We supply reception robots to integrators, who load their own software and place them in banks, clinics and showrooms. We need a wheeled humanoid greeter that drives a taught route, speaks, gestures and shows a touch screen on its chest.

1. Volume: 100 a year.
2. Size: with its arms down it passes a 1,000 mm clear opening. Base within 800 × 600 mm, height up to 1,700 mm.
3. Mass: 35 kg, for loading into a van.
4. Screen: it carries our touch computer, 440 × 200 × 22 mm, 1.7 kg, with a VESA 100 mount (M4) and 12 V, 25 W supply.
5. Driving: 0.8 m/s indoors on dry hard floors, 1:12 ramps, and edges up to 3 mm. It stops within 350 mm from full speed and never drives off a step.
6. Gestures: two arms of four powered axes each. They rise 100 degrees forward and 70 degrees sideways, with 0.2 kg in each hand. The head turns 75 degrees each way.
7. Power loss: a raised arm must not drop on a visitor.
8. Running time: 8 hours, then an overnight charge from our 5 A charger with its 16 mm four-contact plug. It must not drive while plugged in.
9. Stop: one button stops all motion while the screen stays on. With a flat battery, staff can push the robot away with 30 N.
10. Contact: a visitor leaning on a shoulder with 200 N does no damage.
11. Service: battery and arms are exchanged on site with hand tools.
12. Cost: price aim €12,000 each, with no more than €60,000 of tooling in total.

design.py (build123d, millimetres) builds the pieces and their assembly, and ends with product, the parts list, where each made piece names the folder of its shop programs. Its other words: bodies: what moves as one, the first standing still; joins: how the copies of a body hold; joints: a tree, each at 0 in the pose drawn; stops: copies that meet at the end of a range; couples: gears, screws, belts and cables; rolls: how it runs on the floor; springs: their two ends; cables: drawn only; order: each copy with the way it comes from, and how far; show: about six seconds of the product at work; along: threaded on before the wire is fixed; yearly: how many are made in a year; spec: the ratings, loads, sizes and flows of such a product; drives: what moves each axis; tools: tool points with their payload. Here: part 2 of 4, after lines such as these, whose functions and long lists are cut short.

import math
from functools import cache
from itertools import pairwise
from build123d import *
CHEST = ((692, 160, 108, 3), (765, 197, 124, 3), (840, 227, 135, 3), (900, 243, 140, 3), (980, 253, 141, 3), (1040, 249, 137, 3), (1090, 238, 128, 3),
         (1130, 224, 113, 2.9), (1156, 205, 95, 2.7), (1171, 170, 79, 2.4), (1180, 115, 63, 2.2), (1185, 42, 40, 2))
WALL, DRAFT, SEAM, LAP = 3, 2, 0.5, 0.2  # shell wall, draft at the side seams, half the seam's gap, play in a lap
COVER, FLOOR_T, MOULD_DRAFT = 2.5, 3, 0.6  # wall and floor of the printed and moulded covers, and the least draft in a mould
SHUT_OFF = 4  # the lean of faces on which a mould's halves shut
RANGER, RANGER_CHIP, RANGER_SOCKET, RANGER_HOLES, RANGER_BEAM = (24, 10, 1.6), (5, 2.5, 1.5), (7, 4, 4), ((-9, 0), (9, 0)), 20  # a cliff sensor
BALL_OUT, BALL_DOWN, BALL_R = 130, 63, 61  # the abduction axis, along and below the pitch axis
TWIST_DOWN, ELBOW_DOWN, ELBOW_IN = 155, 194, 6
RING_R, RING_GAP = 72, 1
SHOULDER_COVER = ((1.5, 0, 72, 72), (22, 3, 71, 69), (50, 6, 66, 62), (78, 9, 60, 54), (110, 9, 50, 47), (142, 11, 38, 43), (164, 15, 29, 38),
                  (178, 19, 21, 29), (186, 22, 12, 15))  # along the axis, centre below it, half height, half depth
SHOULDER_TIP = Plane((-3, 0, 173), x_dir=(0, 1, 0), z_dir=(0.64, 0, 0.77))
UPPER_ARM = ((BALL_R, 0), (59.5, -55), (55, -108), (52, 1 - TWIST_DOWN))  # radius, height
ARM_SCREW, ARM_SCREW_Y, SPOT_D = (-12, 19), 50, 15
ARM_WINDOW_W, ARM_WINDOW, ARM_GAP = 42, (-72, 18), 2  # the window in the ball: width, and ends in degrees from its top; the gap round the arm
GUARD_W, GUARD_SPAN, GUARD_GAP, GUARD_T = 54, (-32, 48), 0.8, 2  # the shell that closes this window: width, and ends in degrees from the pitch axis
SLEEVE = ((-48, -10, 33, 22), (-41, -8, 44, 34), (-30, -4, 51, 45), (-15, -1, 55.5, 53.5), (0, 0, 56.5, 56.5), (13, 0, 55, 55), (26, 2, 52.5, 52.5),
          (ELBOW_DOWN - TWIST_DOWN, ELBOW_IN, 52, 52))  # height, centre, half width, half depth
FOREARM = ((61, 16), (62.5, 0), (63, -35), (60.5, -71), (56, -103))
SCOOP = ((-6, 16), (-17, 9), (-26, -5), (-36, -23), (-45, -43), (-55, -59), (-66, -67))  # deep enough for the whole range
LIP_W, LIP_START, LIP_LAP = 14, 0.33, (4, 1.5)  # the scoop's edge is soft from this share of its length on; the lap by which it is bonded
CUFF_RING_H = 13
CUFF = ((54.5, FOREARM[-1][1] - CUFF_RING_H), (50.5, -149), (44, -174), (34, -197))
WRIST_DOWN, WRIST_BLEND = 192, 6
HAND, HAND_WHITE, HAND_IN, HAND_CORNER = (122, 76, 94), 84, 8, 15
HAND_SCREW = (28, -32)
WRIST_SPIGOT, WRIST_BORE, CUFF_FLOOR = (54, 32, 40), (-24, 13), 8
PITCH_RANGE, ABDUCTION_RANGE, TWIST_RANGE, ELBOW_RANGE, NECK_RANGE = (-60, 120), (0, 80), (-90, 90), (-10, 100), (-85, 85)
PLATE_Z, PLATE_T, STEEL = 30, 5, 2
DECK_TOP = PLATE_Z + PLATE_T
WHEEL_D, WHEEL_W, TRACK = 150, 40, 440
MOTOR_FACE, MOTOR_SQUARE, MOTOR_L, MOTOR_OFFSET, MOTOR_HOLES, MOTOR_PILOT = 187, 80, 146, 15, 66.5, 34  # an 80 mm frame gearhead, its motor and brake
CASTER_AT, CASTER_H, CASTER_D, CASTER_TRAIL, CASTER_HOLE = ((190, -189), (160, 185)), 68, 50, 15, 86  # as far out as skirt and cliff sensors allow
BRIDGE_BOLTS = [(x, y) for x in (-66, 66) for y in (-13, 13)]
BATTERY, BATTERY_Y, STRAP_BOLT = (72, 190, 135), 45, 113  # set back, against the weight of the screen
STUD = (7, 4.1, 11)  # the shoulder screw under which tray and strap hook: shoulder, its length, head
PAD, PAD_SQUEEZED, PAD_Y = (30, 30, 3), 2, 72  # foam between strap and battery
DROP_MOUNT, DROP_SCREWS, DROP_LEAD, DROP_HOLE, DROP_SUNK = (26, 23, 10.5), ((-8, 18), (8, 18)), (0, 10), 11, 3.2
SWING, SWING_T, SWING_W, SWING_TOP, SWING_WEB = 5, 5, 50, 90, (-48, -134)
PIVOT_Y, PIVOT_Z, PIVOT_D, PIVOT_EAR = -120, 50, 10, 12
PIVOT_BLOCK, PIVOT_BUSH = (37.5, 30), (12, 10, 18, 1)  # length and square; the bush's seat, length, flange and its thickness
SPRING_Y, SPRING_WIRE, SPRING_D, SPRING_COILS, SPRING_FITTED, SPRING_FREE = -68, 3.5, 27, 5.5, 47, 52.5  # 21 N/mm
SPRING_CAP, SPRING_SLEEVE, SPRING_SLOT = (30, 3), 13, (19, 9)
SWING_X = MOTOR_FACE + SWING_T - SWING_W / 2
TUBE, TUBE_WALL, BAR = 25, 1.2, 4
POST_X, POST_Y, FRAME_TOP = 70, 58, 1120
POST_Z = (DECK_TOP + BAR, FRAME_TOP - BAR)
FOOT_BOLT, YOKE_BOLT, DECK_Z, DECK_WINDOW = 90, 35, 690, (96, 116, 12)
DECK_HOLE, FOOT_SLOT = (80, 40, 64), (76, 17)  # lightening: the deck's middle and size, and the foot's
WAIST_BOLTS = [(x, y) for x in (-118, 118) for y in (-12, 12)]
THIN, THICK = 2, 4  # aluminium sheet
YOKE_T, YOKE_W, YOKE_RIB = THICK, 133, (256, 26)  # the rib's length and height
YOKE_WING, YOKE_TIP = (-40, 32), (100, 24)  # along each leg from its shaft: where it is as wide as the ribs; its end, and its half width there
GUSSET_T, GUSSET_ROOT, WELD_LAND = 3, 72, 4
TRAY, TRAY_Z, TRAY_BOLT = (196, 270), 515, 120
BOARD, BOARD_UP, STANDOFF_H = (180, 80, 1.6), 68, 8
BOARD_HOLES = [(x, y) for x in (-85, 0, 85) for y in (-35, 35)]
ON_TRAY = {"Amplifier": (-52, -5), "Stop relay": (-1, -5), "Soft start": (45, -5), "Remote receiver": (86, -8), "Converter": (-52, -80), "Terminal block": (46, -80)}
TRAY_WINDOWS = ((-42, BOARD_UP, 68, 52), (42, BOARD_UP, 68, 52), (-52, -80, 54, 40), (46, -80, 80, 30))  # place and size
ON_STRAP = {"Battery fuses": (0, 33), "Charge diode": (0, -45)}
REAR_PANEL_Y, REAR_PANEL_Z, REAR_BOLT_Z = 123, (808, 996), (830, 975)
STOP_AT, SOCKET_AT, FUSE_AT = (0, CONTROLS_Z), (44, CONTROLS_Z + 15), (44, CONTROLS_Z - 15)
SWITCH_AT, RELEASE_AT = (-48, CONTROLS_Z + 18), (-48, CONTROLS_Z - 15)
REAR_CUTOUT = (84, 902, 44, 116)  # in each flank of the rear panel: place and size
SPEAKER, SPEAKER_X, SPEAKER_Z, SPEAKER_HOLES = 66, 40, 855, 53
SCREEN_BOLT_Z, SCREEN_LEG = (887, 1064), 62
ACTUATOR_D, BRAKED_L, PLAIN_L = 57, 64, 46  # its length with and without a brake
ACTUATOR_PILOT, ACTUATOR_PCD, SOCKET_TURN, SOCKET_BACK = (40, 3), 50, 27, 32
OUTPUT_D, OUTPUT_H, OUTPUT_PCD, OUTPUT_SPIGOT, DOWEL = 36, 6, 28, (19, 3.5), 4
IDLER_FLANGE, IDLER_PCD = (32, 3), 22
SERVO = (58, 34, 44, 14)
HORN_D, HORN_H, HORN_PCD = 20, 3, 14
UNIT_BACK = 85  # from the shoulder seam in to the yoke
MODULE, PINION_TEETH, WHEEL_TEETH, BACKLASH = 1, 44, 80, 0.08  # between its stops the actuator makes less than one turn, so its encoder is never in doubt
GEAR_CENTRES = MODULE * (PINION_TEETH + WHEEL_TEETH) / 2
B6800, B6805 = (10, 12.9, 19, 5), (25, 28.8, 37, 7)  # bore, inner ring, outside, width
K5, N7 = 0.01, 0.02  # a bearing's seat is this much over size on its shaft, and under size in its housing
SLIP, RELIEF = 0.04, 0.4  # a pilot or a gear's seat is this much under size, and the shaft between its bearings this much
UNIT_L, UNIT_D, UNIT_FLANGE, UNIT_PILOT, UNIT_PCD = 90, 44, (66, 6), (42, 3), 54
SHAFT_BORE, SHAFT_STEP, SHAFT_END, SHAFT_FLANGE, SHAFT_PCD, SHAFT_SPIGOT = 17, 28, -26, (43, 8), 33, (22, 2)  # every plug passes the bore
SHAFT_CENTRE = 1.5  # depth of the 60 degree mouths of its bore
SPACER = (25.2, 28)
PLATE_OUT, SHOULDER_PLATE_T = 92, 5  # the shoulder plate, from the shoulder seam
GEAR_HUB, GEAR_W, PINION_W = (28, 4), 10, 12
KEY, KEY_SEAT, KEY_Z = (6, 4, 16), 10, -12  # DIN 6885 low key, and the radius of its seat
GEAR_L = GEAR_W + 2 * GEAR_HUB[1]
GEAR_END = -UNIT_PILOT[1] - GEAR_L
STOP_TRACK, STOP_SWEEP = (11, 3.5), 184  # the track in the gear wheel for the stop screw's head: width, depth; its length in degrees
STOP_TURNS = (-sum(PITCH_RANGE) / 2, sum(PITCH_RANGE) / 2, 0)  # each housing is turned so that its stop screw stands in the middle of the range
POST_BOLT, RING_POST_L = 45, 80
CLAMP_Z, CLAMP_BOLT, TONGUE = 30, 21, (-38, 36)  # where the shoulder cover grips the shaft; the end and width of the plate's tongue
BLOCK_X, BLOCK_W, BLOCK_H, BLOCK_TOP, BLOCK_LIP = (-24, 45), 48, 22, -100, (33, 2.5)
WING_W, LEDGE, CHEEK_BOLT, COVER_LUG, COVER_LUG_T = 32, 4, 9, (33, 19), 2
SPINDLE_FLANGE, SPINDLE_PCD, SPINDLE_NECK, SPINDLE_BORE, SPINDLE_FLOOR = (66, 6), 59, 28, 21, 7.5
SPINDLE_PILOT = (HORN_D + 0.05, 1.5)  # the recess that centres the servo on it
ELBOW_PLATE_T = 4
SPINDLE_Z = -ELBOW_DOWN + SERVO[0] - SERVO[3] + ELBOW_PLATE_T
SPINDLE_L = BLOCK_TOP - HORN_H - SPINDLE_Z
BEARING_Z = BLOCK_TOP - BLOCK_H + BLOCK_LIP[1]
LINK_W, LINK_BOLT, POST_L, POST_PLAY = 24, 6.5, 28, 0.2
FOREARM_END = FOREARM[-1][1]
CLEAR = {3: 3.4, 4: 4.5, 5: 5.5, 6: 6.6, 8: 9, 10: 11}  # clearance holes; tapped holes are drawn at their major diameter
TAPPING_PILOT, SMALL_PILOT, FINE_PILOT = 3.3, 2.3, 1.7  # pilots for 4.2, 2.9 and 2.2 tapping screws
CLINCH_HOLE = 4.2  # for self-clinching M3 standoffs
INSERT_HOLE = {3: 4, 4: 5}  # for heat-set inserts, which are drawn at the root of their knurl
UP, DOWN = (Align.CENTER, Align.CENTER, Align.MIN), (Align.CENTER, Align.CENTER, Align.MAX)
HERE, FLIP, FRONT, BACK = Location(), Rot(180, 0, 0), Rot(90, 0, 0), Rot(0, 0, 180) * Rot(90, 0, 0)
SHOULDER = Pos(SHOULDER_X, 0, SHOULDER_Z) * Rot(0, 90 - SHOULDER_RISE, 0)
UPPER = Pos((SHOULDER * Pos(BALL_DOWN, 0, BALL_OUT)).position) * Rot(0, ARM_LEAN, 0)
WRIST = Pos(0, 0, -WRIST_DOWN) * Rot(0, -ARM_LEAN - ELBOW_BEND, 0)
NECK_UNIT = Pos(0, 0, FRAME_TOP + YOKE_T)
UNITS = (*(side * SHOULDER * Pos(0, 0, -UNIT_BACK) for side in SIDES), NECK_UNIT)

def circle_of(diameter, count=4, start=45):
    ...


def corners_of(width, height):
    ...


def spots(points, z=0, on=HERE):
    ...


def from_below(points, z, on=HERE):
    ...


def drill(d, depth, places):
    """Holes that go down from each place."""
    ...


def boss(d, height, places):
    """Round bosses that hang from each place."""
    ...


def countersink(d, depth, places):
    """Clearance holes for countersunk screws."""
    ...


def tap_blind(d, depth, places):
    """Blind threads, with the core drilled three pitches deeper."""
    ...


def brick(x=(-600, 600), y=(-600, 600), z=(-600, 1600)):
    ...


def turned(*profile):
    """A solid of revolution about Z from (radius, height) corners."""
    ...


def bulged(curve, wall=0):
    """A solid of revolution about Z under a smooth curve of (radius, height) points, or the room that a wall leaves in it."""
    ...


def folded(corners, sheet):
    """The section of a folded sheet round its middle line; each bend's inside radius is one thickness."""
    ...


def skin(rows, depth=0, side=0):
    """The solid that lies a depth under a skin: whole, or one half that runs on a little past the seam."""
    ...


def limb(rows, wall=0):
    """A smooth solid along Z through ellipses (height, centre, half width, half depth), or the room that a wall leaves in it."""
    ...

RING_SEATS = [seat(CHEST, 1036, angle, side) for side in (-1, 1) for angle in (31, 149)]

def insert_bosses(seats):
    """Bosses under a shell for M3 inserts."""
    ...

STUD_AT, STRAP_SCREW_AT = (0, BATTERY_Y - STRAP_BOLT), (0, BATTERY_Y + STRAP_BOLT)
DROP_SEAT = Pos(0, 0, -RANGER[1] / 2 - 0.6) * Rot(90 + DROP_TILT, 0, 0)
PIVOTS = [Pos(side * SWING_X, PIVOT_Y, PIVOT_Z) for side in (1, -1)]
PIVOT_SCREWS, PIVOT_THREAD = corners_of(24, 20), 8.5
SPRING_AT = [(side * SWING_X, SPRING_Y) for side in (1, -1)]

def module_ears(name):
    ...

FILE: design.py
def make_drop_sensor_mount():
    """Hangs under the chassis just behind the bumper, and aims a cliff sensor out under it; its collar lines the hole by which the lead goes up."""
    wide, long, high = DROP_MOUNT
    with BuildPart() as part:
        add(brick((-wide / 2, wide / 2), (-2, long), (-high, 0)))
        fillet(part.edges().filter_by(Axis.Z).group_by(Axis.Y)[-1], 3)
        add(DROP_SEAT * brick(z=(-RANGER[2], 20)), mode=Mode.SUBTRACT)
        collar = Pos(*DROP_LEAD, PLATE_T + 1)
        boss(DROP_HOLE - 2 * LAP, PLATE_T + 1, [collar])
        drill(DROP_HOLE - 3, PLATE_T + 3, [collar])
        add(brick((-RANGER_SOCKET[0] / 2 - 1, RANGER_SOCKET[0] / 2 + 1), (-2, DROP_LEAD[1] + DROP_HOLE / 2 - 1), (2 - high, -1.2)), mode=Mode.SUBTRACT)
        drill(FINE_PILOT, 6, spots(RANGER_HOLES, -RANGER[2], DROP_SEAT))
        drill(CLEAR[3], high, spots(DROP_SCREWS))
        drill(6, DROP_SUNK, from_below(DROP_SCREWS, -high))
    return part.part


def swung(y, z, angle):
    """The height of a point of a motor bracket, with its wheel raised by an angle."""
    return PIVOT_Z + (y - PIVOT_Y) * math.sin(math.radians(angle)) + (z - PIVOT_Z) * math.cos(math.radians(angle))


MOTOR_SEAT = Pos(MOTOR_FACE, 0, WHEEL_D / 2) * Rot(0, 90, 0)
MOTOR_SCREWS = [(x - MOTOR_OFFSET, y) for x, y in corners_of(MOTOR_HOLES, MOTOR_HOLES)]
MOTOR_Z = WHEEL_D / 2 + MOTOR_OFFSET
MOTOR_BRACKET = [(SWING_X + side * (SWING_W - SWING_T) / 2, z) for side in (-1, 1) for z in (PIVOT_Z - PIVOT_EAR, SWING_TOP - SWING_T / 2)[::-side]]
MOTOR_RIM = swung(MOTOR_HOLES / 2, MOTOR_Z - MOTOR_HOLES / 2, -SWING) - DECK_TOP  # round the motor's screws; at full droop it lands on the chassis


def make_motor_bracket(side):
    """A channel that swings on the pivot block and carries the spring; its outer wall runs back to the gearmotor."""
    (near, far), reach, low = SWING_WEB, MOTOR_HOLES / 2 + MOTOR_RIM, PIVOT_Z - PIVOT_EAR
    with BuildPart() as part:
        extrude(Plane.XZ.offset(-near) * folded(MOTOR_BRACKET, SWING_T), near - far, dir=(0, -1, 0))
        with BuildSketch(Plane.YZ) as wall:
            Polygon((far, SWING_TOP), (far, low), (PIVOT_Y + PIVOT_EAR, low), (near, MOTOR_Z - reach), (near, SWING_TOP), align=None)
            fillet(wall.vertices().group_by(Axis.Y)[0], 8)
        extrude(amount=TRACK, mode=Mode.INTERSECT)
        with BuildSketch(Plane.YZ.offset(MOTOR_FACE)):
            with Locations((0, MOTOR_Z)):
                RectangleRounded(2 * reach, 2 * reach, MOTOR_RIM)
            with Locations((0, MOTOR_Z - reach)):
                Rectangle(-near, SWING_TOP - 3 * SWING_T - MOTOR_Z + reach, align=(Align.MAX, Align.MIN))
            with Locations(((near - reach) / 2, SWING_TOP - 3 * SWING_T)):
                Circle((-near - reach) / 2, mode=Mode.SUBTRACT)
        extrude(amount=SWING_T)
        with BuildSketch(Plane.XY.offset(SWING_TOP)):
            with Locations(SPRING_AT[0]):
                SlotOverall(*SPRING_SLOT, rotation=90)
        extrude(amount=-SWING_T, mode=Mode.SUBTRACT)
        drill(CLEAR[5], SWING_T, spots(MOTOR_SCREWS, SWING_T, MOTOR_SEAT))
        drill(MOTOR_PILOT + 0.3, SWING_T, [MOTOR_SEAT * Pos(0, 0, SWING_T)])
        drill(PIVOT_D, SWING_W, [pivot_faces(SWING_W)[0]])
        if side < 0:
            mirror(about=Plane.YZ, mode=Mode.REPLACE)
    return part.part


def pivot_faces(width, ends=(1,)):
    """Places on the left pivot and then on the right, which face outward (1) or inward (-1)."""
    return [pivot * Rot(0, 90 * side * end, 0) * Pos(0, 0, width / 2) for pivot, side in zip(PIVOTS, (1, -1)) for end in ends]


def make_pivot_block():
    length, square = PIVOT_BLOCK
    with BuildPart() as part:
        Box(length, square, square)
        drill(PIVOT_BUSH[0], length, [Rot(0, 90, 0) * Pos(0, 0, length / 2)])
        tap_blind(5, PIVOT_THREAD, from_below(PIVOT_SCREWS, -square / 2))
    return part.part


SPRING_TOP, SPRING_SHIFT = SWING_TOP + SPRING_FITTED, (SWING_TOP - PIVOT_Z) * math.sin(math.radians(SWING))


def make_wheel_spring():
    """The room that its coils take."""
    with BuildPart() as part:
        Cylinder(SPRING_D / 2, SPRING_FITTED, align=UP)
        drill(SPRING_D - 2 * SPRING_WIRE, SPRING_FITTED, [Pos(0, 0, SPRING_FITTED)])
    return part.part


def spring_cap_profile():
    """From the sleeve's end, on which the bracket lands at full bump, to the flange."""
    (flange, flange_t), sleeve, pilot = SPRING_CAP, SPRING_SLEEVE / 2, SPRING_D / 2 - SPRING_WIRE - 0.25
    end = round(swung(SPRING_Y + sleeve + SPRING_SHIFT, SWING_TOP, SWING) - SPRING_TOP, 1)
    return [(sleeve, end), (sleeve, -5), (pilot - 1, -5), (pilot, -4), (pilot, 0), (flange / 2, 0), (flange / 2, flange_t)]


def make_spring_cap():
    outside = spring_cap_profile()
    with BuildPart() as part:
        add(turned(*outside, (CLEAR[8] / 2, outside[-1][1]), (CLEAR[8] / 2, outside[0][1])))
    return part.part


CASTER_BRIDGE = [(side * x, z + THICK / 2) for side in (-1, 1) for x, z in ((75, DECK_TOP), (48, DECK_TOP), (48, CASTER_H))[::-side]]


def make_caster_bridge():
    with BuildPart() as part:
        extrude(Plane.XZ * folded(CASTER_BRIDGE, THICK), 22, both=True)
        drill(CLEAR[5], THICK, spots(BRIDGE_BOLTS, DECK_TOP + THICK))
        drill(10.5, THICK, [Pos(0, 0, CASTER_H + THICK)])
    return part.part


BATTERY_Z = DECK_TOP + THIN
STRAP_TOP = Pos(0, BATTERY_Y, BATTERY_Z + BATTERY[2] + PAD_SQUEEZED + THIN)
MODULE_STUDS = [(x + u, y + v) for name, (x, y) in ON_STRAP.items() for u, v in module_ears(name)]
BATTERY_TRAY = [(side * (BATTERY[0] + 1 + THIN) / 2, DECK_TOP + z) for side in (-1, 1) for z in (26, THIN / 2)[::-side]]
BATTERY_STRAP = [(BATTERY_Y + side * y, BATTERY_Z + z + THIN / 2) for side in (-1, 1)
                 for y, z in ((STRAP_BOLT + 9, 0), (BATTERY[1] / 2 + 1.5, 0), (BATTERY[1] / 2 + 1.5, BATTERY[2] + PAD_SQUEEZED))[::-side]]


def battery_fixings(top):
    """A fork that slides under the stud in front, and a hole for the one screw behind."""
    (x, y), width = STUD_AT, STUD[0] + 0.4
    drill(width, THIN, [Pos(x, y, top)])
    fork = [(side * (width / 2 + flare), y - ahead, top) for side in (-1, 1) for ahead, flare in ((0, 0), (6, 0), (11, 3))[::-side]]
    extrude(Face(Wire.make_polygon(fork)), THIN, dir=(0, 0, -1), mode=Mode.SUBTRACT)
    drill(CLEAR[5], THIN, [Pos(*STRAP_SCREW_AT, top)])


def make_battery_tray():
    with BuildPart() as part:
        extrude(Plane.XZ.offset(-BATTERY_Y) * folded(BATTERY_TRAY, THIN), STRAP_BOLT + 10, both=True)
        with BuildSketch(Plane.XY.offset(BATTERY_Z)):
            with Locations((0, BATTERY_Y)):
                RectangleRounded(BATTERY[0] - 26, BATTERY[1] - 40, 8)
        extrude(amount=-THIN, mode=Mode.SUBTRACT)
        battery_fixings(BATTERY_Z)
    return part.part


def make_battery_strap():
    with BuildPart() as part:
        extrude(Plane.YZ * folded(BATTERY_STRAP, THIN), 15, both=True)
        battery_fixings(BATTERY_Z + THIN)
        drill(3, THIN, spots(MODULE_STUDS, on=STRAP_TOP))  # for clinch studs, which lie flush toward the battery
    return part.part


def upright_pilots(rear):
    """Places and depths of the holes for the screen bracket, or for the tray and the rear panel; and for the jig pin on which the deck lies while it is welded."""
    across = [(Pos(TUBE / 2, 0, z) * Rot(0, 90, 0), TUBE) for z in (DECK_Z - TAPPING_PILOT / 2, *REAR_BOLT_Z * rear)]
    if rear:
        return [(Pos(0, TUBE / 2, TRAY_Z + z) * BACK, 4) for z in (-TRAY_BOLT, TRAY_BOLT)] + across
    return [(Pos(0, -TUBE / 2, z) * FRONT, 4) for z in SCREEN_BOLT_Z] + across


def make_upright(rear):
    with BuildPart() as part:
        with BuildSketch(Plane.XY.offset(POST_Z[0])):
            RectangleRounded(TUBE, TUBE, 2 * TUBE_WALL)
            RectangleRounded(TUBE - 2 * TUBE_WALL, TUBE - 2 * TUBE_WALL, TUBE_WALL, mode=Mode.SUBTRACT)
        extrude(amount=POST_Z[1] - POST_Z[0])
        for place, depth in upright_pilots(rear):
            drill(TAPPING_PILOT, depth, [place])
    return part.part


def make_frame_foot():
    with BuildPart() as part:
        with BuildSketch():
            RectangleRounded(TUBE + 10, 2 * FOOT_BOLT + 30, 5)
            SlotOverall(*FOOT_SLOT, rotation=90, mode=Mode.SUBTRACT)
        extrude(amount=BAR)
        drill(CLEAR[8], BAR, spots([(0, -FOOT_BOLT), (0, FOOT_BOLT)], BAR))
        drill(10, BAR, spots([(0, -POST_Y), (0, POST_Y)], BAR))  # vents the tubes
    return part.part


def make_frame_bar():
    with BuildPart() as part:
        with BuildSketch():
            RectangleRounded(2 * POST_X + TUBE + 8, TUBE + 7, 4)
            with Locations((0, POST_Y - POST_BOLT + 2)):
                Circle(5.5, mode=Mode.SUBTRACT)  # clears the neck's screw
        extrude(amount=BAR)
        drill(5, BAR, spots([(-YOKE_BOLT, 0), (YOKE_BOLT, 0)], BAR))
    return part.part


def make_frame_deck():
    with BuildPart() as part:
        with BuildSketch() as outline:
            Polygon(*((x * way, y * way) for way in (1, -1) for x, y in ((-92, -78), (92, -78), (130, -24), (130, 24))), align=None)
            fillet(outline.vertices(), 6)
            RectangleRounded(*DECK_WINDOW, mode=Mode.SUBTRACT)
            with Locations((-DECK_HOLE[0], 0), (DECK_HOLE[0], 0)):
                RectangleRounded(*DECK_HOLE[1:], 12, mode=Mode.SUBTRACT)
            with Locations(*corners_of(2 * POST_X, 2 * POST_Y)):
                RectangleRounded(TUBE + 0.35, TUBE + 0.35, 2, mode=Mode.SUBTRACT)
        extrude(amount=STEEL)
        drill(3, STEEL, spots(WAIST_BOLTS, STEEL))
    return part.part


BOARD_POSTS = [(x, y + BOARD_UP) for x, y in BOARD_HOLES]
MODULE_SCREWS = [(x + u, y + v) for name, (x, y) in ON_TRAY.items() for u, v in module_ears(name)]
TRAY_BOLTS = corners_of(2 * POST_X, 2 * TRAY_BOLT)


def make_electronics_tray():
    with BuildPart() as part:
        with BuildSketch():
            RectangleRounded(*TRAY, 6)
            for x, y, *size in TRAY_WINDOWS:
                with Locations((x, y)):
                    RectangleRounded(*size, 8, mode=Mode.SUBTRACT)
        extrude(amount=-THIN)
        drill(CLEAR[4], THIN, spots(TRAY_BOLTS))
        drill(CLINCH_HOLE, THIN, spots(BOARD_POSTS))
        drill(SMALL_PILOT, THIN, spots(MODULE_SCREWS))
    return part.part


def make_control_board():
    with BuildPart() as part:
        with BuildSketch():
            Rectangle(*BOARD[:2])
        extrude(amount=BOARD[2])
        drill(3.2, BOARD[2], spots(BOARD_HOLES, BOARD[2]))
    return part.part


REAR_PANEL = [(side * (POST_X + (TUBE + THIN) / 2 + 0.1), y) for side in (-1, 1) for y in (POST_Y - 10, REAR_PANEL_Y - THIN / 2)[::-side]]
REAR_BOLTS = [Pos(side * (POST_X + TUBE / 2 + THIN + 0.1), POST_Y, z) * Rot(0, side * 90, 0) for side in (-1, 1) for z in REAR_BOLT_Z]
SPEAKER_SEATS = [Pos(x, REAR_PANEL_Y - THIN, SPEAKER_Z) * FRONT for x in (-SPEAKER_X, SPEAKER_X)]
PANEL_PARTS = {"Stop button": (STOP_AT, 22), "Charging socket": (SOCKET_AT, 16), "Fuse holder": (FUSE_AT, 12), "Main switch": (SWITCH_AT, 12),
               "Brake release": (RELEASE_AT, 16)}  # place, thread


def on_panel(at):
    return Pos(at[0], REAR_PANEL_Y, at[1]) * BACK


def make_rear_panel():
    with BuildPart() as part:
        extrude(Pos(0, 0, REAR_PANEL_Z[0]) * folded(REAR_PANEL, THIN), REAR_PANEL_Z[1] - REAR_PANEL_Z[0], dir=(0, 0, 1))
        with BuildSketch(Plane.YZ):
            with Locations(REAR_CUTOUT[:2]):
                RectangleRounded(*REAR_CUTOUT[2:], 8)
        extrude(amount=POST_X + TUBE, both=True, mode=Mode.SUBTRACT)
        for at, thread in PANEL_PARTS.values():
            drill(thread + 0.3, THIN, [on_panel(at)])
        drill(SPEAKER - 10, THIN, SPEAKER_SEATS)
        drill(SMALL_PILOT, THIN, [p for place in SPEAKER_SEATS for p in spots(corners_of(SPEAKER_HOLES, SPEAKER_HOLES), on=place)])
        drill(CLEAR[4], THIN, REAR_BOLTS)
    return part.part


# Geared unit

def yoke_leg():
    middle = Plane(UNITS[0] * Pos(0, 0, -YOKE_T / 2))
    knee = middle.origin + middle.x_dir * ((FRAME_TOP + YOKE_T / 2 - middle.origin.Z) / middle.x_dir.Z)
    return [(p.X, p.Z) for p in (middle.origin + middle.x_dir * YOKE_TIP[0], knee)]


YOKE = [(side * x, z) for side in (-1, 1) for x, z in yoke_leg()[::-side]]
YOKE_CHANNEL = [(side * (YOKE_W / 2 + 1.5 * YOKE_T), FRAME_TOP + z) for side in (-1, 1) for z in (YOKE_RIB[1], YOKE_T / 2)[::-side]]
RIB_FACE = YOKE_W / 2 + 2 * YOKE_T
YOKE_BOLTS = corners_of(2 * YOKE_BOLT, 2 * POST_Y)
UNIT_ACTUATOR = Pos(GEAR_CENTRES, 0, 0) * FLIP * Rot(0, 0, 90)
HOUSINGS = [unit * Rot(0, 0, turn) for unit, turn in zip(UNITS, STOP_TURNS)]
STOP_SCREW = (-UNIT_PCD / 2, 0)
UNIT_POSTS = [(0, -POST_BOLT), (0, POST_BOLT)]
YOKE_SCREWS = [place for unit in UNITS for place in spots(circle_of(ACTUATOR_PCD), YOKE_T, unit * UNIT_ACTUATOR)]
YOKE_BORES = ((0, UNIT_PILOT[0]), (GEAR_CENTRES, ACTUATOR_PILOT[0]))  # bored in one set-up, which holds the gears' centre distance


def make_yoke():
    """The shoulder beam: the neck unit on its top, a shoulder unit on each leg, and a rib folded up along each edge."""
    (start, end), (tip, tip_w) = YOKE_WING, YOKE_TIP
    with BuildPart() as part:
        extrude(Plane.XZ * folded(YOKE, YOKE_T), YOKE_W / 2, both=True)
        with BuildSketch(Plane.YZ):
            add(folded(YOKE_CHANNEL, YOKE_T))
            with Locations((0, FRAME_TOP)):
                Rectangle(YOKE_W, 2 * YOKE_RIB[1], mode=Mode.SUBTRACT)
        extrude(amount=YOKE_RIB[0] / 2, both=True)
        with BuildSketch(*(Plane(unit) for unit in UNITS[:2])):
            Polygon((start - 2 * YOKE_T, YOKE_W / 2), (end, YOKE_W / 2), (end, RIB_FACE), (start, RIB_FACE), align=None)
            mirror(about=Plane.XZ)
        extrude(amount=-YOKE_T)
        with BuildSketch(*(Plane(unit) for unit in UNITS[:2])):
            Polygon((end, YOKE_W / 2), (tip, tip_w), (tip, YOKE_W / 2), align=None)
            mirror(about=Plane.XZ)
        extrude(amount=-YOKE_T, mode=Mode.SUBTRACT)
        for unit, housing in zip(UNITS, HOUSINGS):
            for x, d in YOKE_BORES:
                drill(d, YOKE_T, [unit * Pos(x, 0, 0)])
            drill(4, YOKE_T, spots(circle_of(UNIT_PCD), on=housing) + spots(UNIT_POSTS, on=unit))
            drill(CLEAR[6], YOKE_T, spots([STOP_SCREW], on=housing))
        countersink(3, YOKE_T, YOKE_SCREWS)
        drill(CLEAR[5], YOKE_T, spots(YOKE_BOLTS, on=NECK_UNIT))
        drill(50, YOKE_T, [NECK_UNIT * Pos(-85, 0, 0)])
        drill(28, YOKE_T, [NECK_UNIT * Pos(108, 0, 0)])
    return part.part


def make_yoke_gusset():
    """Lapped on a rib and welded along the edge of the leg, in the jig that sets the leg's angle; the pilots are bored afterwards.
    With them a shoulder sinks 3 mm under a lean of 200 N, and the yoke stays under 90 MPa."""
    (start, end), top = YOKE_WING, FRAME_TOP + YOKE_RIB[1] - WELD_LAND
    on_leg = [(UNITS[0] * Pos(x, 0, z)).position for x, z in ((end, -YOKE_T - 2 * WELD_LAND), (end, WELD_LAND), (start - 20, WELD_LAND))]
    with BuildPart() as part:
        with BuildSketch() as outline:
            Polygon((GUSSET_ROOT, top), (GUSSET_ROOT, FRAME_TOP + 2 * YOKE_T), *((p.X, p.Z) for p in on_leg), (YOKE_RIB[0] / 2, top), align=None)
            fillet(outline.vertices(), 3)
        extrude(amount=GUSSET_T / 2, both=True)
    return part.part


def housing_profile():
    """Outside, then inside, from the pilot to the far end."""
    (flange, flange_t), pilot_l, bore, width = UNIT_FLANGE, UNIT_PILOT[1], (B6805[2] - N7) / 2, B6805[3]
    pilot = (UNIT_PILOT[0] - SLIP) / 2
    outside = [(pilot - 0.5, -pilot_l), (pilot, 0.5 - pilot_l), (pilot, 0), (flange / 2, 0), (flange / 2, flange_t), (UNIT_D / 2, flange_t),
               (UNIT_D / 2, UNIT_L - 0.5), (UNIT_D / 2 - 0.5, UNIT_L)]
    inside = [(bore + 0.5, -pilot_l), (bore, 0.5 - pilot_l), (bore, width - pilot_l), (bore - 1, width - pilot_l), (bore - 1, UNIT_L - width),
              (bore, UNIT_L - width), (bore, UNIT_L - 0.5), (bore + 0.5, UNIT_L)]
    return outside, inside


def make_bearing_housing():
    outside, inside = housing_profile()
    with BuildPart() as part:
        add(turned(*outside, *inside[::-1]))
        drill(CLEAR[4], UNIT_FLANGE[1], spots(circle_of(UNIT_PCD), UNIT_FLANGE[1]))
        drill(6, UNIT_FLANGE[1], spots([STOP_SCREW], UNIT_FLANGE[1]))
    return part.part


CLIP_25, CLIP_GROOVE = (23.9, 1.2, 3), 1.3  # DIN 471: groove diameter, thickness, greatest width
SPACER_Z = (B6805[3] - UNIT_PILOT[1], UNIT_L - B6805[3])


def make_bearing_spacer():
    """Stands between the inner rings, so that no pressing force passes through the balls."""
    with BuildPart() as part:
        add(turned(*((d / 2, z) for d, way in zip(SPACER, (-1, 1)) for z in SPACER_Z[::way])))
    return part.part


def shaft_profile(face):
    """The outside, from the gear end to the spigot, without the relief and the circlip's groove."""
    (flange, flange_t), (spigot, spigot_l), seat, journal = SHAFT_FLANGE, SHAFT_SPIGOT, (B6805[0] - SLIP) / 2, (B6805[0] + K5) / 2
    return [(seat - 1, SHAFT_END), (seat, SHAFT_END + 1), (seat, -UNIT_PILOT[1] - 1), (journal, -UNIT_PILOT[1]), (journal, UNIT_L), (SHAFT_STEP / 2, UNIT_L),
            (SHAFT_STEP / 2, face - flange_t), (flange / 2, face - flange_t), (flange / 2, face), (spigot / 2, face), (spigot / 2, face + spigot_l - 0.5),
            (spigot / 2 - 0.5, face + spigot_l)]


SHAFT_RELIEF = [((B6805[0] + K5 - under) / 2, end + way * ramp) for end, way in zip(SPACER_Z, (1, -1)) for under, ramp in ((0, 0), (RELIEF, 4))[::way]]


def make_hollow_shaft(face):
    """Only the two bearing seats are tight. Arm or head is screwed to the flange from outside, and clocked by a dowel."""
    outside, bore, tip = shaft_profile(face), SHAFT_BORE / 2, face + SHAFT_SPIGOT[1]
    mouth = bore + SHAFT_CENTRE * math.tan(math.radians(30))
    with BuildPart() as part:
        add(turned(*outside[:4], *SHAFT_RELIEF, *outside[4:], (mouth, tip), (bore, tip - SHAFT_CENTRE), (bore, SHAFT_END + SHAFT_CENTRE), (mouth, SHAFT_END)))
        add(turned((CLIP_25[0] / 2, GEAR_END), (15, GEAR_END), (15, GEAR_END - CLIP_GROOVE), (CLIP_25[0] / 2, GEAR_END - CLIP_GROOVE)), mode=Mode.SUBTRACT)
        with BuildSketch(Plane((-KEY_SEAT, 0, KEY_Z), x_dir=(0, 0, 1), z_dir=(-1, 0, 0))):
            SlotOverall(KEY[2], KEY[0])
        extrude(amount=KEY[1], mode=Mode.SUBTRACT)
        drill(4, SHAFT_FLANGE[1], spots(circle_of(SHAFT_PCD), face))
        drill(DOWEL - N7, SHAFT_FLANGE[1], [Pos(-SHAFT_PCD / 2, 0, face)])
    return part.part


def spur(teeth):
    """The outline of an involute spur gear, 20 degrees, with a tooth on +X."""
    pitch = MODULE * teeth / 2
    base = pitch * math.cos(math.radians(20))
    involute = lambda r: math.sqrt(max((r / base) ** 2 - 1, 0)) - math.acos(min(base / r, 1))
    flank = [(r, (math.pi / 2 - BACKLASH / MODULE) / teeth + involute(pitch) - involute(r)) for r in (pitch + MODULE * f for f in (-1.25, -0.6, 0, 0.5, 1))]
    tooth = [(r, -angle) for r, angle in flank] + flank[::-1]
    return Face(Wire.make_polygon([(r * math.cos(a + k * math.tau / teeth), r * math.sin(a + k * math.tau / teeth)) for k in range(teeth) for r, a in tooth]))


GEAR_BORE, KEYWAY_TOP = B6805[0], KEY_SEAT + KEY[1] + 0.3
GEAR_HOLE, GEAR_HOLES = 14, circle_of(UNIT_PCD, 8, 135)[:3]


def stop_track():
    with BuildSketch() as track:
        SlotArc(Edge.make_circle(UNIT_PCD / 2, start_angle=-STOP_SWEEP / 2, end_angle=STOP_SWEEP / 2), STOP_TRACK[0])
    return track.sketch


def make_gear_wheel():
    hub, hub_l = GEAR_HUB
    with BuildPart() as part:
        extrude(Pos(0, 0, hub_l) * spur(WHEEL_TEETH), GEAR_W)
        Cylinder(hub / 2, GEAR_L, align=UP)
        bore = turned((0, 0), (GEAR_BORE / 2 + 0.5, 0), (GEAR_BORE / 2, 0.5), (GEAR_BORE / 2, GEAR_L), (0, GEAR_L))
        add(bore.fuse(brick((0, KEYWAY_TOP), (-KEY[0] / 2, KEY[0] / 2), (0, GEAR_L))), mode=Mode.SUBTRACT)
        drill(GEAR_HOLE, GEAR_W, spots(GEAR_HOLES, hub_l + GEAR_W))
        extrude(Pos(0, 0, hub_l) * stop_track(), STOP_TRACK[1], dir=(0, 0, 1), mode=Mode.SUBTRACT)
    return part.part


OUTPUT_PIN = (OUTPUT_PCD / 2, 0)


def make_pinion():
    """Centred on the spigot of the actuator's output, and driven by its pin."""
    bore = OUTPUT_SPIGOT[0] / 2
    with BuildPart() as part:
        extrude(spur(PINION_TEETH), PINION_W)
        add(turned((0, 0), (bore + 0.5, 0), (bore, 0.5), (bore, PINION_W), (0, PINION_W)), mode=Mode.SUBTRACT)
        drill(CLEAR[4], PINION_W, spots(circle_of(OUTPUT_PCD), PINION_W))
        drill(DOWEL + 0.1, PINION_W, spots([OUTPUT_PIN], PINION_W))
    return part.part


# Shoulder

def make_shoulder_ring():
    """The blue ring at the shoulder seam. Its collar rides on the bearing housing, two metal posts hold it, and both chest shells are screwed to its flange."""
    to_ring, bore = SHOULDER.inverse(), UNIT_D / 2 + LAP
    seats = [to_ring * place for place in RING_SEATS[::2]]
    with BuildPart() as part:
        with BuildSketch(Plane.XY.offset(-45)):
            Circle(RING_R + 6)
            with Locations(*((place.position.X, place.position.Y) for place in seats)):
                Circle(9)
            make_hull()
        extrude(amount=45)
        add(to_ring * skin(CHEST, WALL + LAP), mode=Mode.INTERSECT)
        boss(2 * RING_R, 45, [HERE])
        add(to_ring * skin(CHEST, WALL + LAP + COVER), mode=Mode.SUBTRACT)
        drill(2 * (RING_R - COVER), 45, [Pos(0, 0, -COVER)])
        boss(UNIT_D + 6, 12, [HERE])
        boss(12, UNIT_BACK - RING_POST_L, spots(UNIT_POSTS))
        add(turned((0, 0), (bore, 0), (bore, -11), (bore + 1, -12), (0, -12)), mode=Mode.SUBTRACT)
        drill(CLEAR[4], UNIT_BACK - RING_POST_L, spots(UNIT_POSTS))
        insert_bosses(seats)
    return part.part


PLATE_TOP = PLATE_OUT + SHOULDER_PLATE_T
ABDUCTION_SEAT = Plane((BALL_DOWN, -BRAKED_L / 2, BALL_OUT), x_dir=(1, 0, 0), z_dir=(0, -1, 0)).location
ABDUCTION_SCREWS = spots(circle_of(ACTUATOR_PCD), SHOULDER_PLATE_T, ABDUCTION_SEAT)
WALL_W, WALL_R = 50, 33  # the plate's wall: its width at the bend, and its radius round the actuator
SHOULDER_PLATE = [(SHAFT_FLANGE[0], PLATE_TOP - SHOULDER_PLATE_T / 2), *((-(BRAKED_L + SHOULDER_PLATE_T) / 2, z) for z in (PLATE_TOP - SHOULDER_PLATE_T / 2, BALL_OUT + WALL_R))]
GUARD_SCREWS = [(BALL_DOWN - 14, 0), (BALL_DOWN + 14, 0)]

def make_shoulder_plate():
    """Lies on the shaft's flange; its wall carries the abduction actuator, and its tongue keys the shoulder cover."""
    (tip, neck), near, far, bend = TONGUE, BALL_DOWN - WALL_W / 2, BALL_DOWN + WALL_W / 2, SHOULDER_PLATE_T - BRAKED_L / 2
    with BuildPart() as part:
        extrude(Plane.YZ.offset(tip) * folded(SHOULDER_PLATE, SHOULDER_PLATE_T), far - tip, dir=(1, 0, 0))
        with BuildSketch(Plane.XY.offset(PLATE_OUT)) as plan:
            Polygon((tip, neck / 2), (tip, -neck / 2), (near - 12, -neck / 2), (near, bend + 2), (near, -BALL_R), (far, -BALL_R), (far, neck / 2), align=None)
            fillet(plan.vertices().filter_by(lambda corner: corner.Y > bend + 3), 4)
            Circle(SHAFT_FLANGE[0] / 2 + 1)
        extrude(amount=PLATE_TOP + SHOULDER_PLATE_T + 2 - PLATE_OUT, mode=Mode.INTERSECT)
        with BuildSketch(Plane(ABDUCTION_SEAT)):
            Circle(WALL_R)
            foot = PLATE_TOP + SHOULDER_PLATE_T + 2 - BALL_OUT
            Polygon((-WALL_W / 2, foot), (WALL_W / 2, foot), (WALL_R - 2, foot / 3), (2 - WALL_R, foot / 3), align=None)
            split(bisect_by=Plane.XZ.offset(-foot), keep=Keep.BOTTOM)
        extrude(amount=SHOULDER_PLATE_T)
        drill(SHAFT_SPIGOT[0] + 0.3, SHOULDER_PLATE_T, [Pos(0, 0, PLATE_TOP)])
        drill(CLEAR[4], SHOULDER_PLATE_T, spots(circle_of(SHAFT_PCD), PLATE_TOP))
        drill(DOWEL + 0.1, SHOULDER_PLATE_T, [Pos(-SHAFT_PCD / 2, 0, PLATE_TOP)])
        drill(CLEAR[3], SHOULDER_PLATE_T, spots(GUARD_SCREWS, PLATE_TOP))
        drill(ACTUATOR_PILOT[0] + 0.3, SHOULDER_PLATE_T, [ABDUCTION_SEAT * Pos(0, 0, SHOULDER_PLATE_T)])
        countersink(3, SHOULDER_PLATE_T, ABDUCTION_SCREWS)
    return part.part


def wedge(span, width):
    """A slice about Y between two angles from Z."""
    rim = [(2 * BALL_R * math.sin(a), -width / 2, 2 * BALL_R * math.cos(a)) for a in map(math.radians, (span[0], sum(span) / 2, span[1]))]
    return Solid.extrude(Face(Wire.make_polygon([(0, -width / 2, 0), *rim])), (0, width, 0))


def make_armpit_guard():
    """A shell just under the ball's skin. It closes the window that the raised arm turns out of the shoulder cover, so that no finger gets in."""
    centre, radius = Pos(BALL_DOWN, 0, BALL_OUT) * FLIP, BALL_R - COVER - GUARD_GAP
    with BuildPart() as part:
        add(centre * Rot(90, 0, 0) * Solid.make_sphere(radius - GUARD_T / 2))
        add(Part() + [Solid.make_cylinder(4.5, BALL_R, Plane((x, y, PLATE_OUT - BALL_R))) for x, y in GUARD_SCREWS], mode=Mode.INTERSECT)
        add(centre * (Rot(90, 0, 0) * (Solid.make_sphere(radius) - Solid.make_sphere(radius - GUARD_T)) & wedge(GUARD_SPAN, GUARD_W)))
        drill(SMALL_PILOT, 10, spots(GUARD_SCREWS, PLATE_OUT))
    return part.part


IDLER_SEAT = ABDUCTION_SEAT * Pos(0, 0, -BRAKED_L) * FLIP


def idler_profile():
    """From the journal's end, which stays short of the bearing's face so that washer and screw clamp the inner ring, to the face on the actuator's back."""
    (flange, flange_t), journal, shoulder = IDLER_FLANGE, (B6800[0] - SLIP / 2) / 2, OUTPUT_H - (B6800[3] - THICK) / 2
    return [(journal - 0.5, shoulder + B6800[3] - 0.2), (journal, shoulder + B6800[3] - 0.7), (journal, shoulder), (6.25, shoulder), (6.25, flange_t), (flange / 2, flange_t), (flange / 2, 0)]


def make_idler_stub():
    outside = idler_profile()
    with BuildPart() as part:
        add(turned((0, outside[0][1]), *outside, (0, 0)))
        drill(4, outside[0][1], [Pos(0, 0, outside[0][1])])
        countersink(3, IDLER_FLANGE[1], spots(circle_of(IDLER_PCD), IDLER_FLANGE[1]))
    return part.part


def arm_room():
    """What the upper arm sweeps, with a gap, about the abduction axis."""
    ball, radius = SHOULDER.inverse() * UPPER, BALL_R + ARM_GAP
    shape = Solid.make_sphere(radius).fuse(Solid.make_cylinder(radius, 120, Plane((0, 0, -120))))
    return [ball * Rot(0, -angle, 0) * shape for angle in ABDUCTION_RANGE]


def beyond_tip(gap):
    return SHOULDER_TIP.location * brick(z=(gap, 300))


TIP_SEAT = SHOULDER_TIP.location * Pos(0, -8, 0)
TIP_KEY_T, TIP_KEY = 4, ((8, 4), (12, 7))  # thickness; width and depth of its neck and its head
COVER_SCREWS = [(-CLAMP_BOLT, CLAMP_Z), (CLAMP_BOLT, CLAMP_Z), (TONGUE[0] + 5, PLATE_OUT - 10), (-11, 150)]
COVER_SEAM, COVER_SEAT = 0.15, 3.5  # half the gap between the halves, and where the screws' heads bear


def tip_key(play=0):
    """A T that lies in the seam, where both halves of the cover shut it in."""
    (neck, neck_l), (wide, long), thick = *TIP_KEY, (-TIP_KEY_T / 2 - play, TIP_KEY_T / 2 + play)
    return TIP_SEAT * brick(thick, (-neck / 2 - play, neck / 2 + play), (-long, 1)).fuse(brick(thick, (-wide / 2 - play, wide / 2 + play), (-long - play, play - neck_l)))


def cover_seats(y, back=1):
    return [Pos(x, back * y, z) * Rot(-90 * back, 0, 0) for x, z in COVER_SCREWS]


@cache
def shoulder_cover():
    tip, neck = TONGUE
    with BuildPart() as part:
        boss(11, 2 * RING_R, cover_seats(RING_R))
        add(brick((-CLAMP_BOLT, CLAMP_BOLT), (-18, 18), (CLAMP_Z - 5, CLAMP_Z + 5)))
        add(brick((-RING_R, tip + 12), (-neck / 2 - 3, neck / 2 + 3), (PLATE_OUT - 3, PLATE_TOP + 3)))
        add(TIP_SEAT * brick((-4.5, 4.5), (-8.5, 8.5), (-9, -1)))
        add(limb(SHOULDER_COVER, 1), mode=Mode.INTERSECT)
        add(limb(SHOULDER_COVER) - beyond_tip(0) - (limb(SHOULDER_COVER, 2) - beyond_tip(-2)))
        add(brick((tip - LAP, 0), (-neck / 2 - LAP, neck / 2 + LAP), (PLATE_OUT - LAP, PLATE_TOP + LAP)), mode=Mode.SUBTRACT)
        drill(SHAFT_STEP, 12, [Pos(0, 0, CLAMP_Z + 6)])
        for room in arm_room():
            add(room, mode=Mode.SUBTRACT)
        add(tip_key(LAP / 2), mode=Mode.SUBTRACT)
    return part.part


def make_shoulder_cover(rear, side):
    """One of two halves that close round the shaft, the plate's tongue and the tip's key. The screws go in from behind, so the right shoulder's pair is the mirror of the left's"""
    with BuildPart() as part:
        add(shoulder_cover())
        add(brick(y=(COVER_SEAM, 100) if rear else (-100, -COVER_SEAM)), mode=Mode.INTERSECT)
        if rear:
            drill(7, RING_R, cover_seats(COVER_SEAT + RING_R))
            drill(CLEAR[3], COVER_SEAT, cover_seats(COVER_SEAT))
        else:
            drill(INSERT_HOLE[3], 7, cover_seats(0))
        if side < 0:
            mirror(about=Plane.XZ, mode=Mode.REPLACE)
    return part.part


def make_shoulder_tip():
    with BuildPart() as part:
        add(limb(SHOULDER_COVER) & beyond_tip(0.1))
        for room in arm_room():
            add(room, mode=Mode.SUBTRACT)
        add(tip_key())
    return part.part


# Upper arm

def servo_face_holes():
    return [(x, side * (SERVO[1] / 2 - 4)) for x in (SERVO[0] - SERVO[3] - 4, 18) for side in (-1, 1)]


def servo_end_holes():
    """Across the servo, and along its axis from its middle."""
    return corners_of(SERVO[1] - 12, SERVO[2] - 20)


CHEEK_Y, CHEEK_R, CHEEK_BORE = BRAKED_L / 2 + OUTPUT_H, 29, B6800[2] - N7 / 2
BLOCK_BOTTOM = BLOCK_TOP - BLOCK_H
CHEEK_FOOT = BLOCK_BOTTOM + LEDGE
CHEEK_SCREWS = [(side * CHEEK_BOLT, (BLOCK_TOP + CHEEK_FOOT) / 2) for side in (-1, 1)]
CHEEK_PIN, CHEEK_THREAD = (0, -OUTPUT_PCD / 2), 9.5
LUG_SCREWS = [(COVER_LUG[0], side * COVER_LUG[1]) for side in (-1, 1)]
TWIST_SCREWS, TWIST_SCREW_SEAT = servo_face_holes()[:2], 6.5


def make_arm_cheek():
    """One cheek is centred and pinned on the actuator's output; the same bore holds the other's bearing. Their feet stand on the twist block's ledges."""
    with BuildPart() as part:
        with BuildSketch() as outline:
            Polygon(*((side * x, y) for side in (1, -1) for x, y in ((WING_W / 2, CHEEK_FOOT), (WING_W / 2, BLOCK_TOP), (CHEEK_R - 4, 0))[::side]), align=None)
            fillet(outline.vertices().group_by(Axis.Y)[0], 1.5)
            Circle(CHEEK_R)
            with Locations((0, -60)):
                SlotOverall(60, 16, rotation=90, mode=Mode.SUBTRACT)
        extrude(amount=THICK)
        drill(CHEEK_BORE, THICK, [Pos(0, 0, THICK)])
        drill(CLEAR[4], THICK, spots(circle_of(OUTPUT_PCD) + CHEEK_SCREWS, THICK))
        drill(DOWEL + 0.1, THICK, spots([CHEEK_PIN], THICK))
        drill(4, THICK, [Pos(side * ARM_SCREW[0], ARM_SCREW[1], THICK) for side in (-1, 1)])
    return part.part


def block_outline():
    """A cross: the servo's seat along X, and a wing to each cheek."""
    (near, far), wing, edge, tip = BLOCK_X, WING_W / 2, BLOCK_W / 2, CHEEK_Y + THICK
    with BuildSketch() as outline:
        corners = ((far, edge - 7), (far - 7, edge), (wing, edge), (wing, tip), (-wing, tip), (-wing, edge), (near, edge - 12))
        Polygon(*((x, side * y) for side in (1, -1) for x, y in corners[::side]), align=None)
        fillet(outline.vertices().filter_by(lambda corner: abs(corner.X) == wing and abs(corner.Y) == edge), 7)
    return outline.sketch


def make_twist_block():
    """Joins the two cheeks, and carries the twist servo above and a pair of bearings inside."""
    seat_r = (B6805[2] - N7) / 2
    with BuildPart() as part:
        extrude(Pos(0, 0, BLOCK_BOTTOM) * block_outline(), BLOCK_H)
        for side in (-1, 1):
            add(brick(y=sorted((side * CHEEK_Y, side * 60)), z=(CHEEK_FOOT, 0)), mode=Mode.SUBTRACT)
        add(turned((0, BLOCK_TOP), (seat_r + 0.5, BLOCK_TOP), (seat_r, BLOCK_TOP - 0.5), (seat_r, BEARING_Z), (BLOCK_LIP[0] / 2, BEARING_Z),
                   (BLOCK_LIP[0] / 2, BLOCK_BOTTOM), (0, BLOCK_BOTTOM)), mode=Mode.SUBTRACT)
        drill(CLEAR[3], BLOCK_H, spots(TWIST_SCREWS, BLOCK_TOP))
        drill(6, TWIST_SCREW_SEAT, from_below(TWIST_SCREWS, BLOCK_BOTTOM))
        tap_blind(3, 7, from_below(LUG_SCREWS, BLOCK_BOTTOM))
        tap_blind(4, CHEEK_THREAD, [p for face in (FRONT, BACK) for p in spots(CHEEK_SCREWS, CHEEK_Y, face)])
    return part.part


SPINDLE_SEAT = BEARING_Z - SPINDLE_Z
SPINDLE_CLIP = SPINDLE_SEAT + 2 * B6805[3]
SPINDLE_TOP = SPINDLE_L + SPINDLE_PILOT[1]
SPINDLE_SCREWS = circle_of(SPINDLE_PCD, 4, 0)


def spindle_profile():
    (flange, flange_t), neck, journal = SPINDLE_FLANGE, SPINDLE_NECK / 2, (B6805[0] + K5) / 2
    return [(flange / 2, 0), (flange / 2, flange_t - 1), (flange / 2 - 1, flange_t), (neck, flange_t), (neck, SPINDLE_SEAT), (journal, SPINDLE_SEAT),
            (journal, SPINDLE_TOP - 1), (journal - 1, SPINDLE_TOP)]


def make_twist_spindle():
    floor, pilot = SPINDLE_L - SPINDLE_FLOOR, SPINDLE_PILOT[0] / 2
    with BuildPart() as part:
        add(turned(*spindle_profile(), (pilot + 0.4, SPINDLE_TOP), (pilot, SPINDLE_TOP - 0.4), (pilot, SPINDLE_L), (0, SPINDLE_L), (0, floor), (SPINDLE_BORE / 2, floor),
                   (SPINDLE_BORE / 2, 0)))
        add(turned((CLIP_25[0] / 2, SPINDLE_CLIP), (15, SPINDLE_CLIP), (15, SPINDLE_CLIP + CLIP_GROOVE), (CLIP_25[0] / 2, SPINDLE_CLIP + CLIP_GROOVE)), mode=Mode.SUBTRACT)
        drill(CLEAR[3], SPINDLE_FLOOR, spots(circle_of(HORN_PCD), SPINDLE_L))
        drill(3, SPINDLE_FLANGE[1], spots(SPINDLE_SCREWS, SPINDLE_FLANGE[1]))
    return part.part


def upper_arm_form(wall):
    with BuildPart() as part:
        with BuildSketch(Plane.YZ):
            with BuildLine():
                side = Spline(*((r - wall, z) for r, z in UPPER_ARM), tangents=((0, -1), (-0.07, -1)))
                RadiusArc((0, BALL_R - wall), side @ 0, BALL_R - wall)
                Polyline(side @ 1, (0, UPPER_ARM[-1][1]), (0, BALL_R - wall))
            make_face()
        revolve(axis=Axis.Z)
    return part.part


def arm_window():
    """The window in which the shoulder plate swings. Its round end never leaves the shoulder cover, and its square end leans in from the seam."""
    square_end = Rot(0, ARM_WINDOW[0], 0) * Rot(0, 0, SHUT_OFF) * brick(x=(-BALL_R, 0))
    round_end = Rot(0, ARM_WINDOW[1], 0) * Solid.make_cylinder(ARM_WINDOW_W / 2, BALL_R, Plane.XY.offset(BALL_R / 2))
    return (wedge(ARM_WINDOW, ARM_WINDOW_W) - square_end).fuse(round_end)


def below_arm():
    """All beyond the front cover's lower end, which has draft."""
    return Pos(0, 0, UPPER_ARM[-1][1]) * Rot(-MOULD_DRAFT, 0, 0) * brick(z=(-50, 0))


ARM_SPOT = FRONT * Pos(*ARM_SCREW, 0)


def arm_spot():
    """The pocket for the cover's screw."""
    return ARM_SPOT * turned((0, ARM_SCREW_Y), (SPOT_D / 2 - 0.2, ARM_SCREW_Y), (SPOT_D / 2 + 0.2, ARM_SCREW_Y + 20), (0, ARM_SCREW_Y + 20))


def make_upper_arm_cover(side, drilled=True):
    """One half. A boss stands on its cheek, and a shelf lies under the twist block."""
    cheek, floor, (lug_x, lug_y) = CHEEK_Y + THICK, ARM_SCREW_Y - COVER, COVER_LUG
    with BuildPart() as part:
        with BuildSketch(Plane.XZ.offset(lug_y - 4.5)):
            with Locations((lug_x - 4.5, BLOCK_BOTTOM - COVER_LUG_T / 2)):
                Rectangle(BALL_R / 2, COVER_LUG_T - 0.15, align=(Align.MIN, Align.CENTER))
        extrude(amount=BALL_R / 2 + 5, taper=-MOULD_DRAFT)
        add(ARM_SPOT * turned((0, cheek), (4.8, cheek), (5, floor), (SPOT_D / 2 + 1.7, floor), (SPOT_D / 2 + 2.1, floor + 20), (0, floor + 20)))
        add(upper_arm_form(1), mode=Mode.INTERSECT)
        add(upper_arm_form(0) - upper_arm_form(COVER))
        add(brick(y=(-100, -COVER_SEAM)), mode=Mode.INTERSECT)
        add([below_arm(), arm_window(), arm_spot()], mode=Mode.SUBTRACT)
        drill(CLEAR[4], BALL_R, [ARM_SPOT * Pos(0, 0, BALL_R)])
        if drilled:
            drill(CLEAR[3], COVER_LUG_T + 1, spots(LUG_SCREWS[:1], BLOCK_BOTTOM + 0.5))
        if side > 0:
            mirror(about=Plane.XZ, mode=Mode.REPLACE)
    return part.part


# Elbow, forearm and hand

ELBOW_SCREWS = [(x - ELBOW_IN, y) for x, y in servo_end_holes()]
LINK_Y = SERVO[2] / 2 + HORN_H
LUG_TOP = SERVO[0] - SERVO[3]


def make_elbow_plate():
    with BuildPart() as part:
        Cylinder(SPINDLE_FLANGE[0] / 2 + 2.5, ELBOW_PLATE_T, align=DOWN)
        drill(CLEAR[3], ELBOW_PLATE_T, spots(SPINDLE_SCREWS))
        countersink(3, ELBOW_PLATE_T, spots(ELBOW_SCREWS))
    return part.part


def make_elbow_sleeve():
    """The blue ball; two slots let the forearm's links swing, and its lugs hang under the elbow plate."""
    top, lugs = SLEEVE[-1][0], [(x + ELBOW_IN, y) for x, y in SPINDLE_SCREWS[1::2]]
    centre = Pos(ELBOW_IN, 0, 0)
    with BuildPart() as part:
        add(limb(SLEEVE))
        add(limb(SLEEVE, COVER) & brick(z=(SLEEVE[0][0] + COVER, top - 2)), mode=Mode.SUBTRACT)
        boss(96, 6, [centre * Pos(0, 0, top + 6)])
        drill(92, 9, [centre * Pos(0, 0, top + 6)])
        for side in (-1, 1):
            add(brick((ELBOW_IN - 8, ELBOW_IN + 8), sorted((side * (LINK_Y + 0.5), side * 46.5)), (LUG_TOP - 3, LUG_TOP)))
            add(brick((-70, 23), sorted((side * (LINK_Y - 1), side * (LINK_Y + THICK + 1))), (-60, 30)), mode=Mode.SUBTRACT)
        drill(CLEAR[3], 3, spots(lugs, LUG_TOP))
        drill(8, 40, spots(lugs, -20))
        drill(HORN_D + 2, 20, [face * Pos(0, 0, 65) for face in (FRONT, BACK)])
    return part.part


LINK_FOOT = FOREARM_END + FLOOR_T + THICK / 2
FOREARM_LINK = [(LINK_Y + THICK / 2, LINK_W / 2), (LINK_Y + THICK / 2, LINK_FOOT), (0.5, LINK_FOOT)]
HORN_SCREWS = spots(circle_of(HORN_PCD), LINK_Y + THICK, BACK)


def make_forearm_link():
    """Its countersunk screws centre and clock it on the horn."""
    with BuildPart() as part:
        extrude(Plane.YZ * folded(FOREARM_LINK, THICK), LINK_W / 2, both=True)
        with BuildSketch(Plane.XZ):
            Circle(LINK_W / 2)
            Rectangle(LINK_W, 120, align=(Align.CENTER, Align.MAX))
        extrude(amount=-40, mode=Mode.INTERSECT)
        countersink(3, THICK, HORN_SCREWS)
        drill(CLEAR[4], THICK, [BACK * Pos(0, 0, LINK_Y + THICK)])
        drill(4, THICK, [Pos(0, LINK_BOLT, LINK_FOOT + THICK / 2)])
    return part.part


LINK_SCREWS = [(0, -LINK_BOLT), (0, LINK_BOLT)]
SPOT_Y = 60.5  # where the forearm's screws bear


def scoop(inset=0, start=0):
    """What the scoop takes out of the forearm, or a band along its edge from a share of its length on."""
    edge = Edge.make_spline([Vector(x, z) for x, z in SCOOP])
    with BuildPart() as part:
        with BuildSketch(Plane.XZ):
            with BuildLine():
                if inset:
                    shares = [start + (1 - start) * k / 8 for k in range(9)]
                    rim = Spline(*(edge @ t + Vector(0, 0, inset).cross(edge % t) for t in shares))
                    Polyline(rim @ 1, (SCOOP[-1][0] - 10, (edge @ start).Y), edge @ start - Vector(0, 0, 5).cross(edge % start), rim @ 0)
                else:
                    add(edge)
                    Polyline(SCOOP[-1], (SCOOP[-1][0], 30), (SCOOP[0][0], 30), SCOOP[0])
            make_face()
        extrude(amount=70, both=True)
    return part.part


def make_elbow_lip():
    """The soft edge of the scoop: with the elbow shut, the hard shell stays 11 to 17 from the upper arm."""
    lap, lap_t = LIP_LAP
    with BuildPart() as part:
        add((bulged(FOREARM, COVER + 0.1) - bulged(FOREARM, COVER + lap_t + 0.1)) & scoop(LIP_W + lap, LIP_START + 0.01))
        add(scoop(LIP_W - lap, LIP_START), mode=Mode.SUBTRACT)
        add((bulged(FOREARM) - bulged(FOREARM, COVER + 0.5)) & scoop(LIP_W - 0.1, LIP_START + 0.001) - scoop())
    return part.part


def make_forearm():
    """A cover only: the links carry the cuff through its floor. Its bosses are coned, to lead the posts in."""
    inner = LINK_Y + THICK + POST_L + POST_PLAY - SPOT_Y
    with BuildPart() as part:
        add(bulged(FOREARM))
        add(bulged(FOREARM, COVER) & brick(z=(FOREARM_END + FLOOR_T, 100)), mode=Mode.SUBTRACT)
        add([scoop(), scoop(LIP_W, LIP_START)], mode=Mode.SUBTRACT)
        faces = [face * Pos(0, 0, SPOT_Y) for face in (FRONT, BACK)]
        for face in faces:
            add(face * turned((0, inner), (SPOT_D / 2 - 1, inner), (SPOT_D / 2 + 3, -0.5), (SPOT_D / 2 + 3, 0.5), (0, 0.5)))
        drill(SPOT_D, 10, [face * Pos(0, 0, 10) for face in faces])
        drill(CLEAR[4], 4, faces)
        drill(CLEAR[4], FLOOR_T, spots(LINK_SCREWS, FOREARM_END + FLOOR_T))
        drill(26, FLOOR_T, spots([(-32, 0), (32, 0)], FOREARM_END + FLOOR_T))
    return part.part


def make_cuff_ring():
    with BuildPart() as part:
        add(turned((51.15, -0.1), (FOREARM[-1][0], -0.1), (CUFF[0][0], 0.1 - CUFF_RING_H), (51.15, 0.1 - CUFF_RING_H)))
    return part.part


WRIST_SEATS = [Pos(HAND_SCREW[0] - HAND_IN, 0, HAND_SCREW[1]) * face for face in (FRONT, BACK)]


def make_cuff():
    """A square column inside takes a pull on the hand straight to a thick floor under the links' screws."""
    (wide, deep, long), (near, far) = WRIST_SPIGOT, WRIST_BORE
    with BuildPart() as room:
        add(bulged(CUFF, 2) & WRIST * brick(z=(COVER, 200)) & brick(z=(-300, CUFF[0][1] - 2)))
        fillet(room.faces().filter_by(GeomType.PLANE).sort_by(Axis.Z)[0].edges(), WRIST_BLEND - 2)
    with BuildPart() as part:
        add(bulged(CUFF))
        add(WRIST * brick(z=(-50, 0)), mode=Mode.SUBTRACT)
        fillet(part.faces().filter_by(GeomType.PLANE).sort_by(Axis.Z)[0].edges(), WRIST_BLEND)
        boss(102, CUFF_RING_H, [Pos(0, 0, FOREARM_END)])
        add(room.part, mode=Mode.SUBTRACT)
        drill(98, CUFF_RING_H, [Pos(0, 0, FOREARM_END - FLOOR_T)])
        add(brick((near - COVER, far + COVER), (-deep / 2 - 0.5, deep / 2 + 0.5), (-300, FOREARM_END - 1)) & WRIST * brick(z=(COVER / 2, 200)))
        with BuildSketch(Plane(WRIST)):
            RectangleRounded(wide, deep, 5)
        extrude(amount=-long)
        chamfer(part.faces().sort_by(Axis(WRIST))[0].edges(), 1)
        add(WRIST * brick(WRIST_BORE, (3 - deep / 2, deep / 2 - 3), (-long, 4)), mode=Mode.SUBTRACT)
        add(brick(WRIST_BORE, (2 - deep / 2, deep / 2 - 2), (-300, FOREARM_END - CUFF_FLOOR)) & WRIST * brick(z=(4, 200)), mode=Mode.SUBTRACT)
        drill(CLEAR[4], CUFF_FLOOR, spots(LINK_SCREWS, FOREARM_END))
        drill(16, FLOOR_T, spots([(0, -33), (0, 33)], FOREARM_END))
        drill(INSERT_HOLE[3], 8, [WRIST * place * Pos(0, 0, deep / 2) for place in WRIST_SEATS])
    return part.part


def hand_section(inset):
    with BuildSketch() as section:
        with Locations((0, -HAND[2] / 2)):
            RectangleRounded(HAND[1] - 2 * inset, HAND[2] - 2 * inset, HAND_CORNER - inset)
    return section.sketch


HAND_STEP = 7
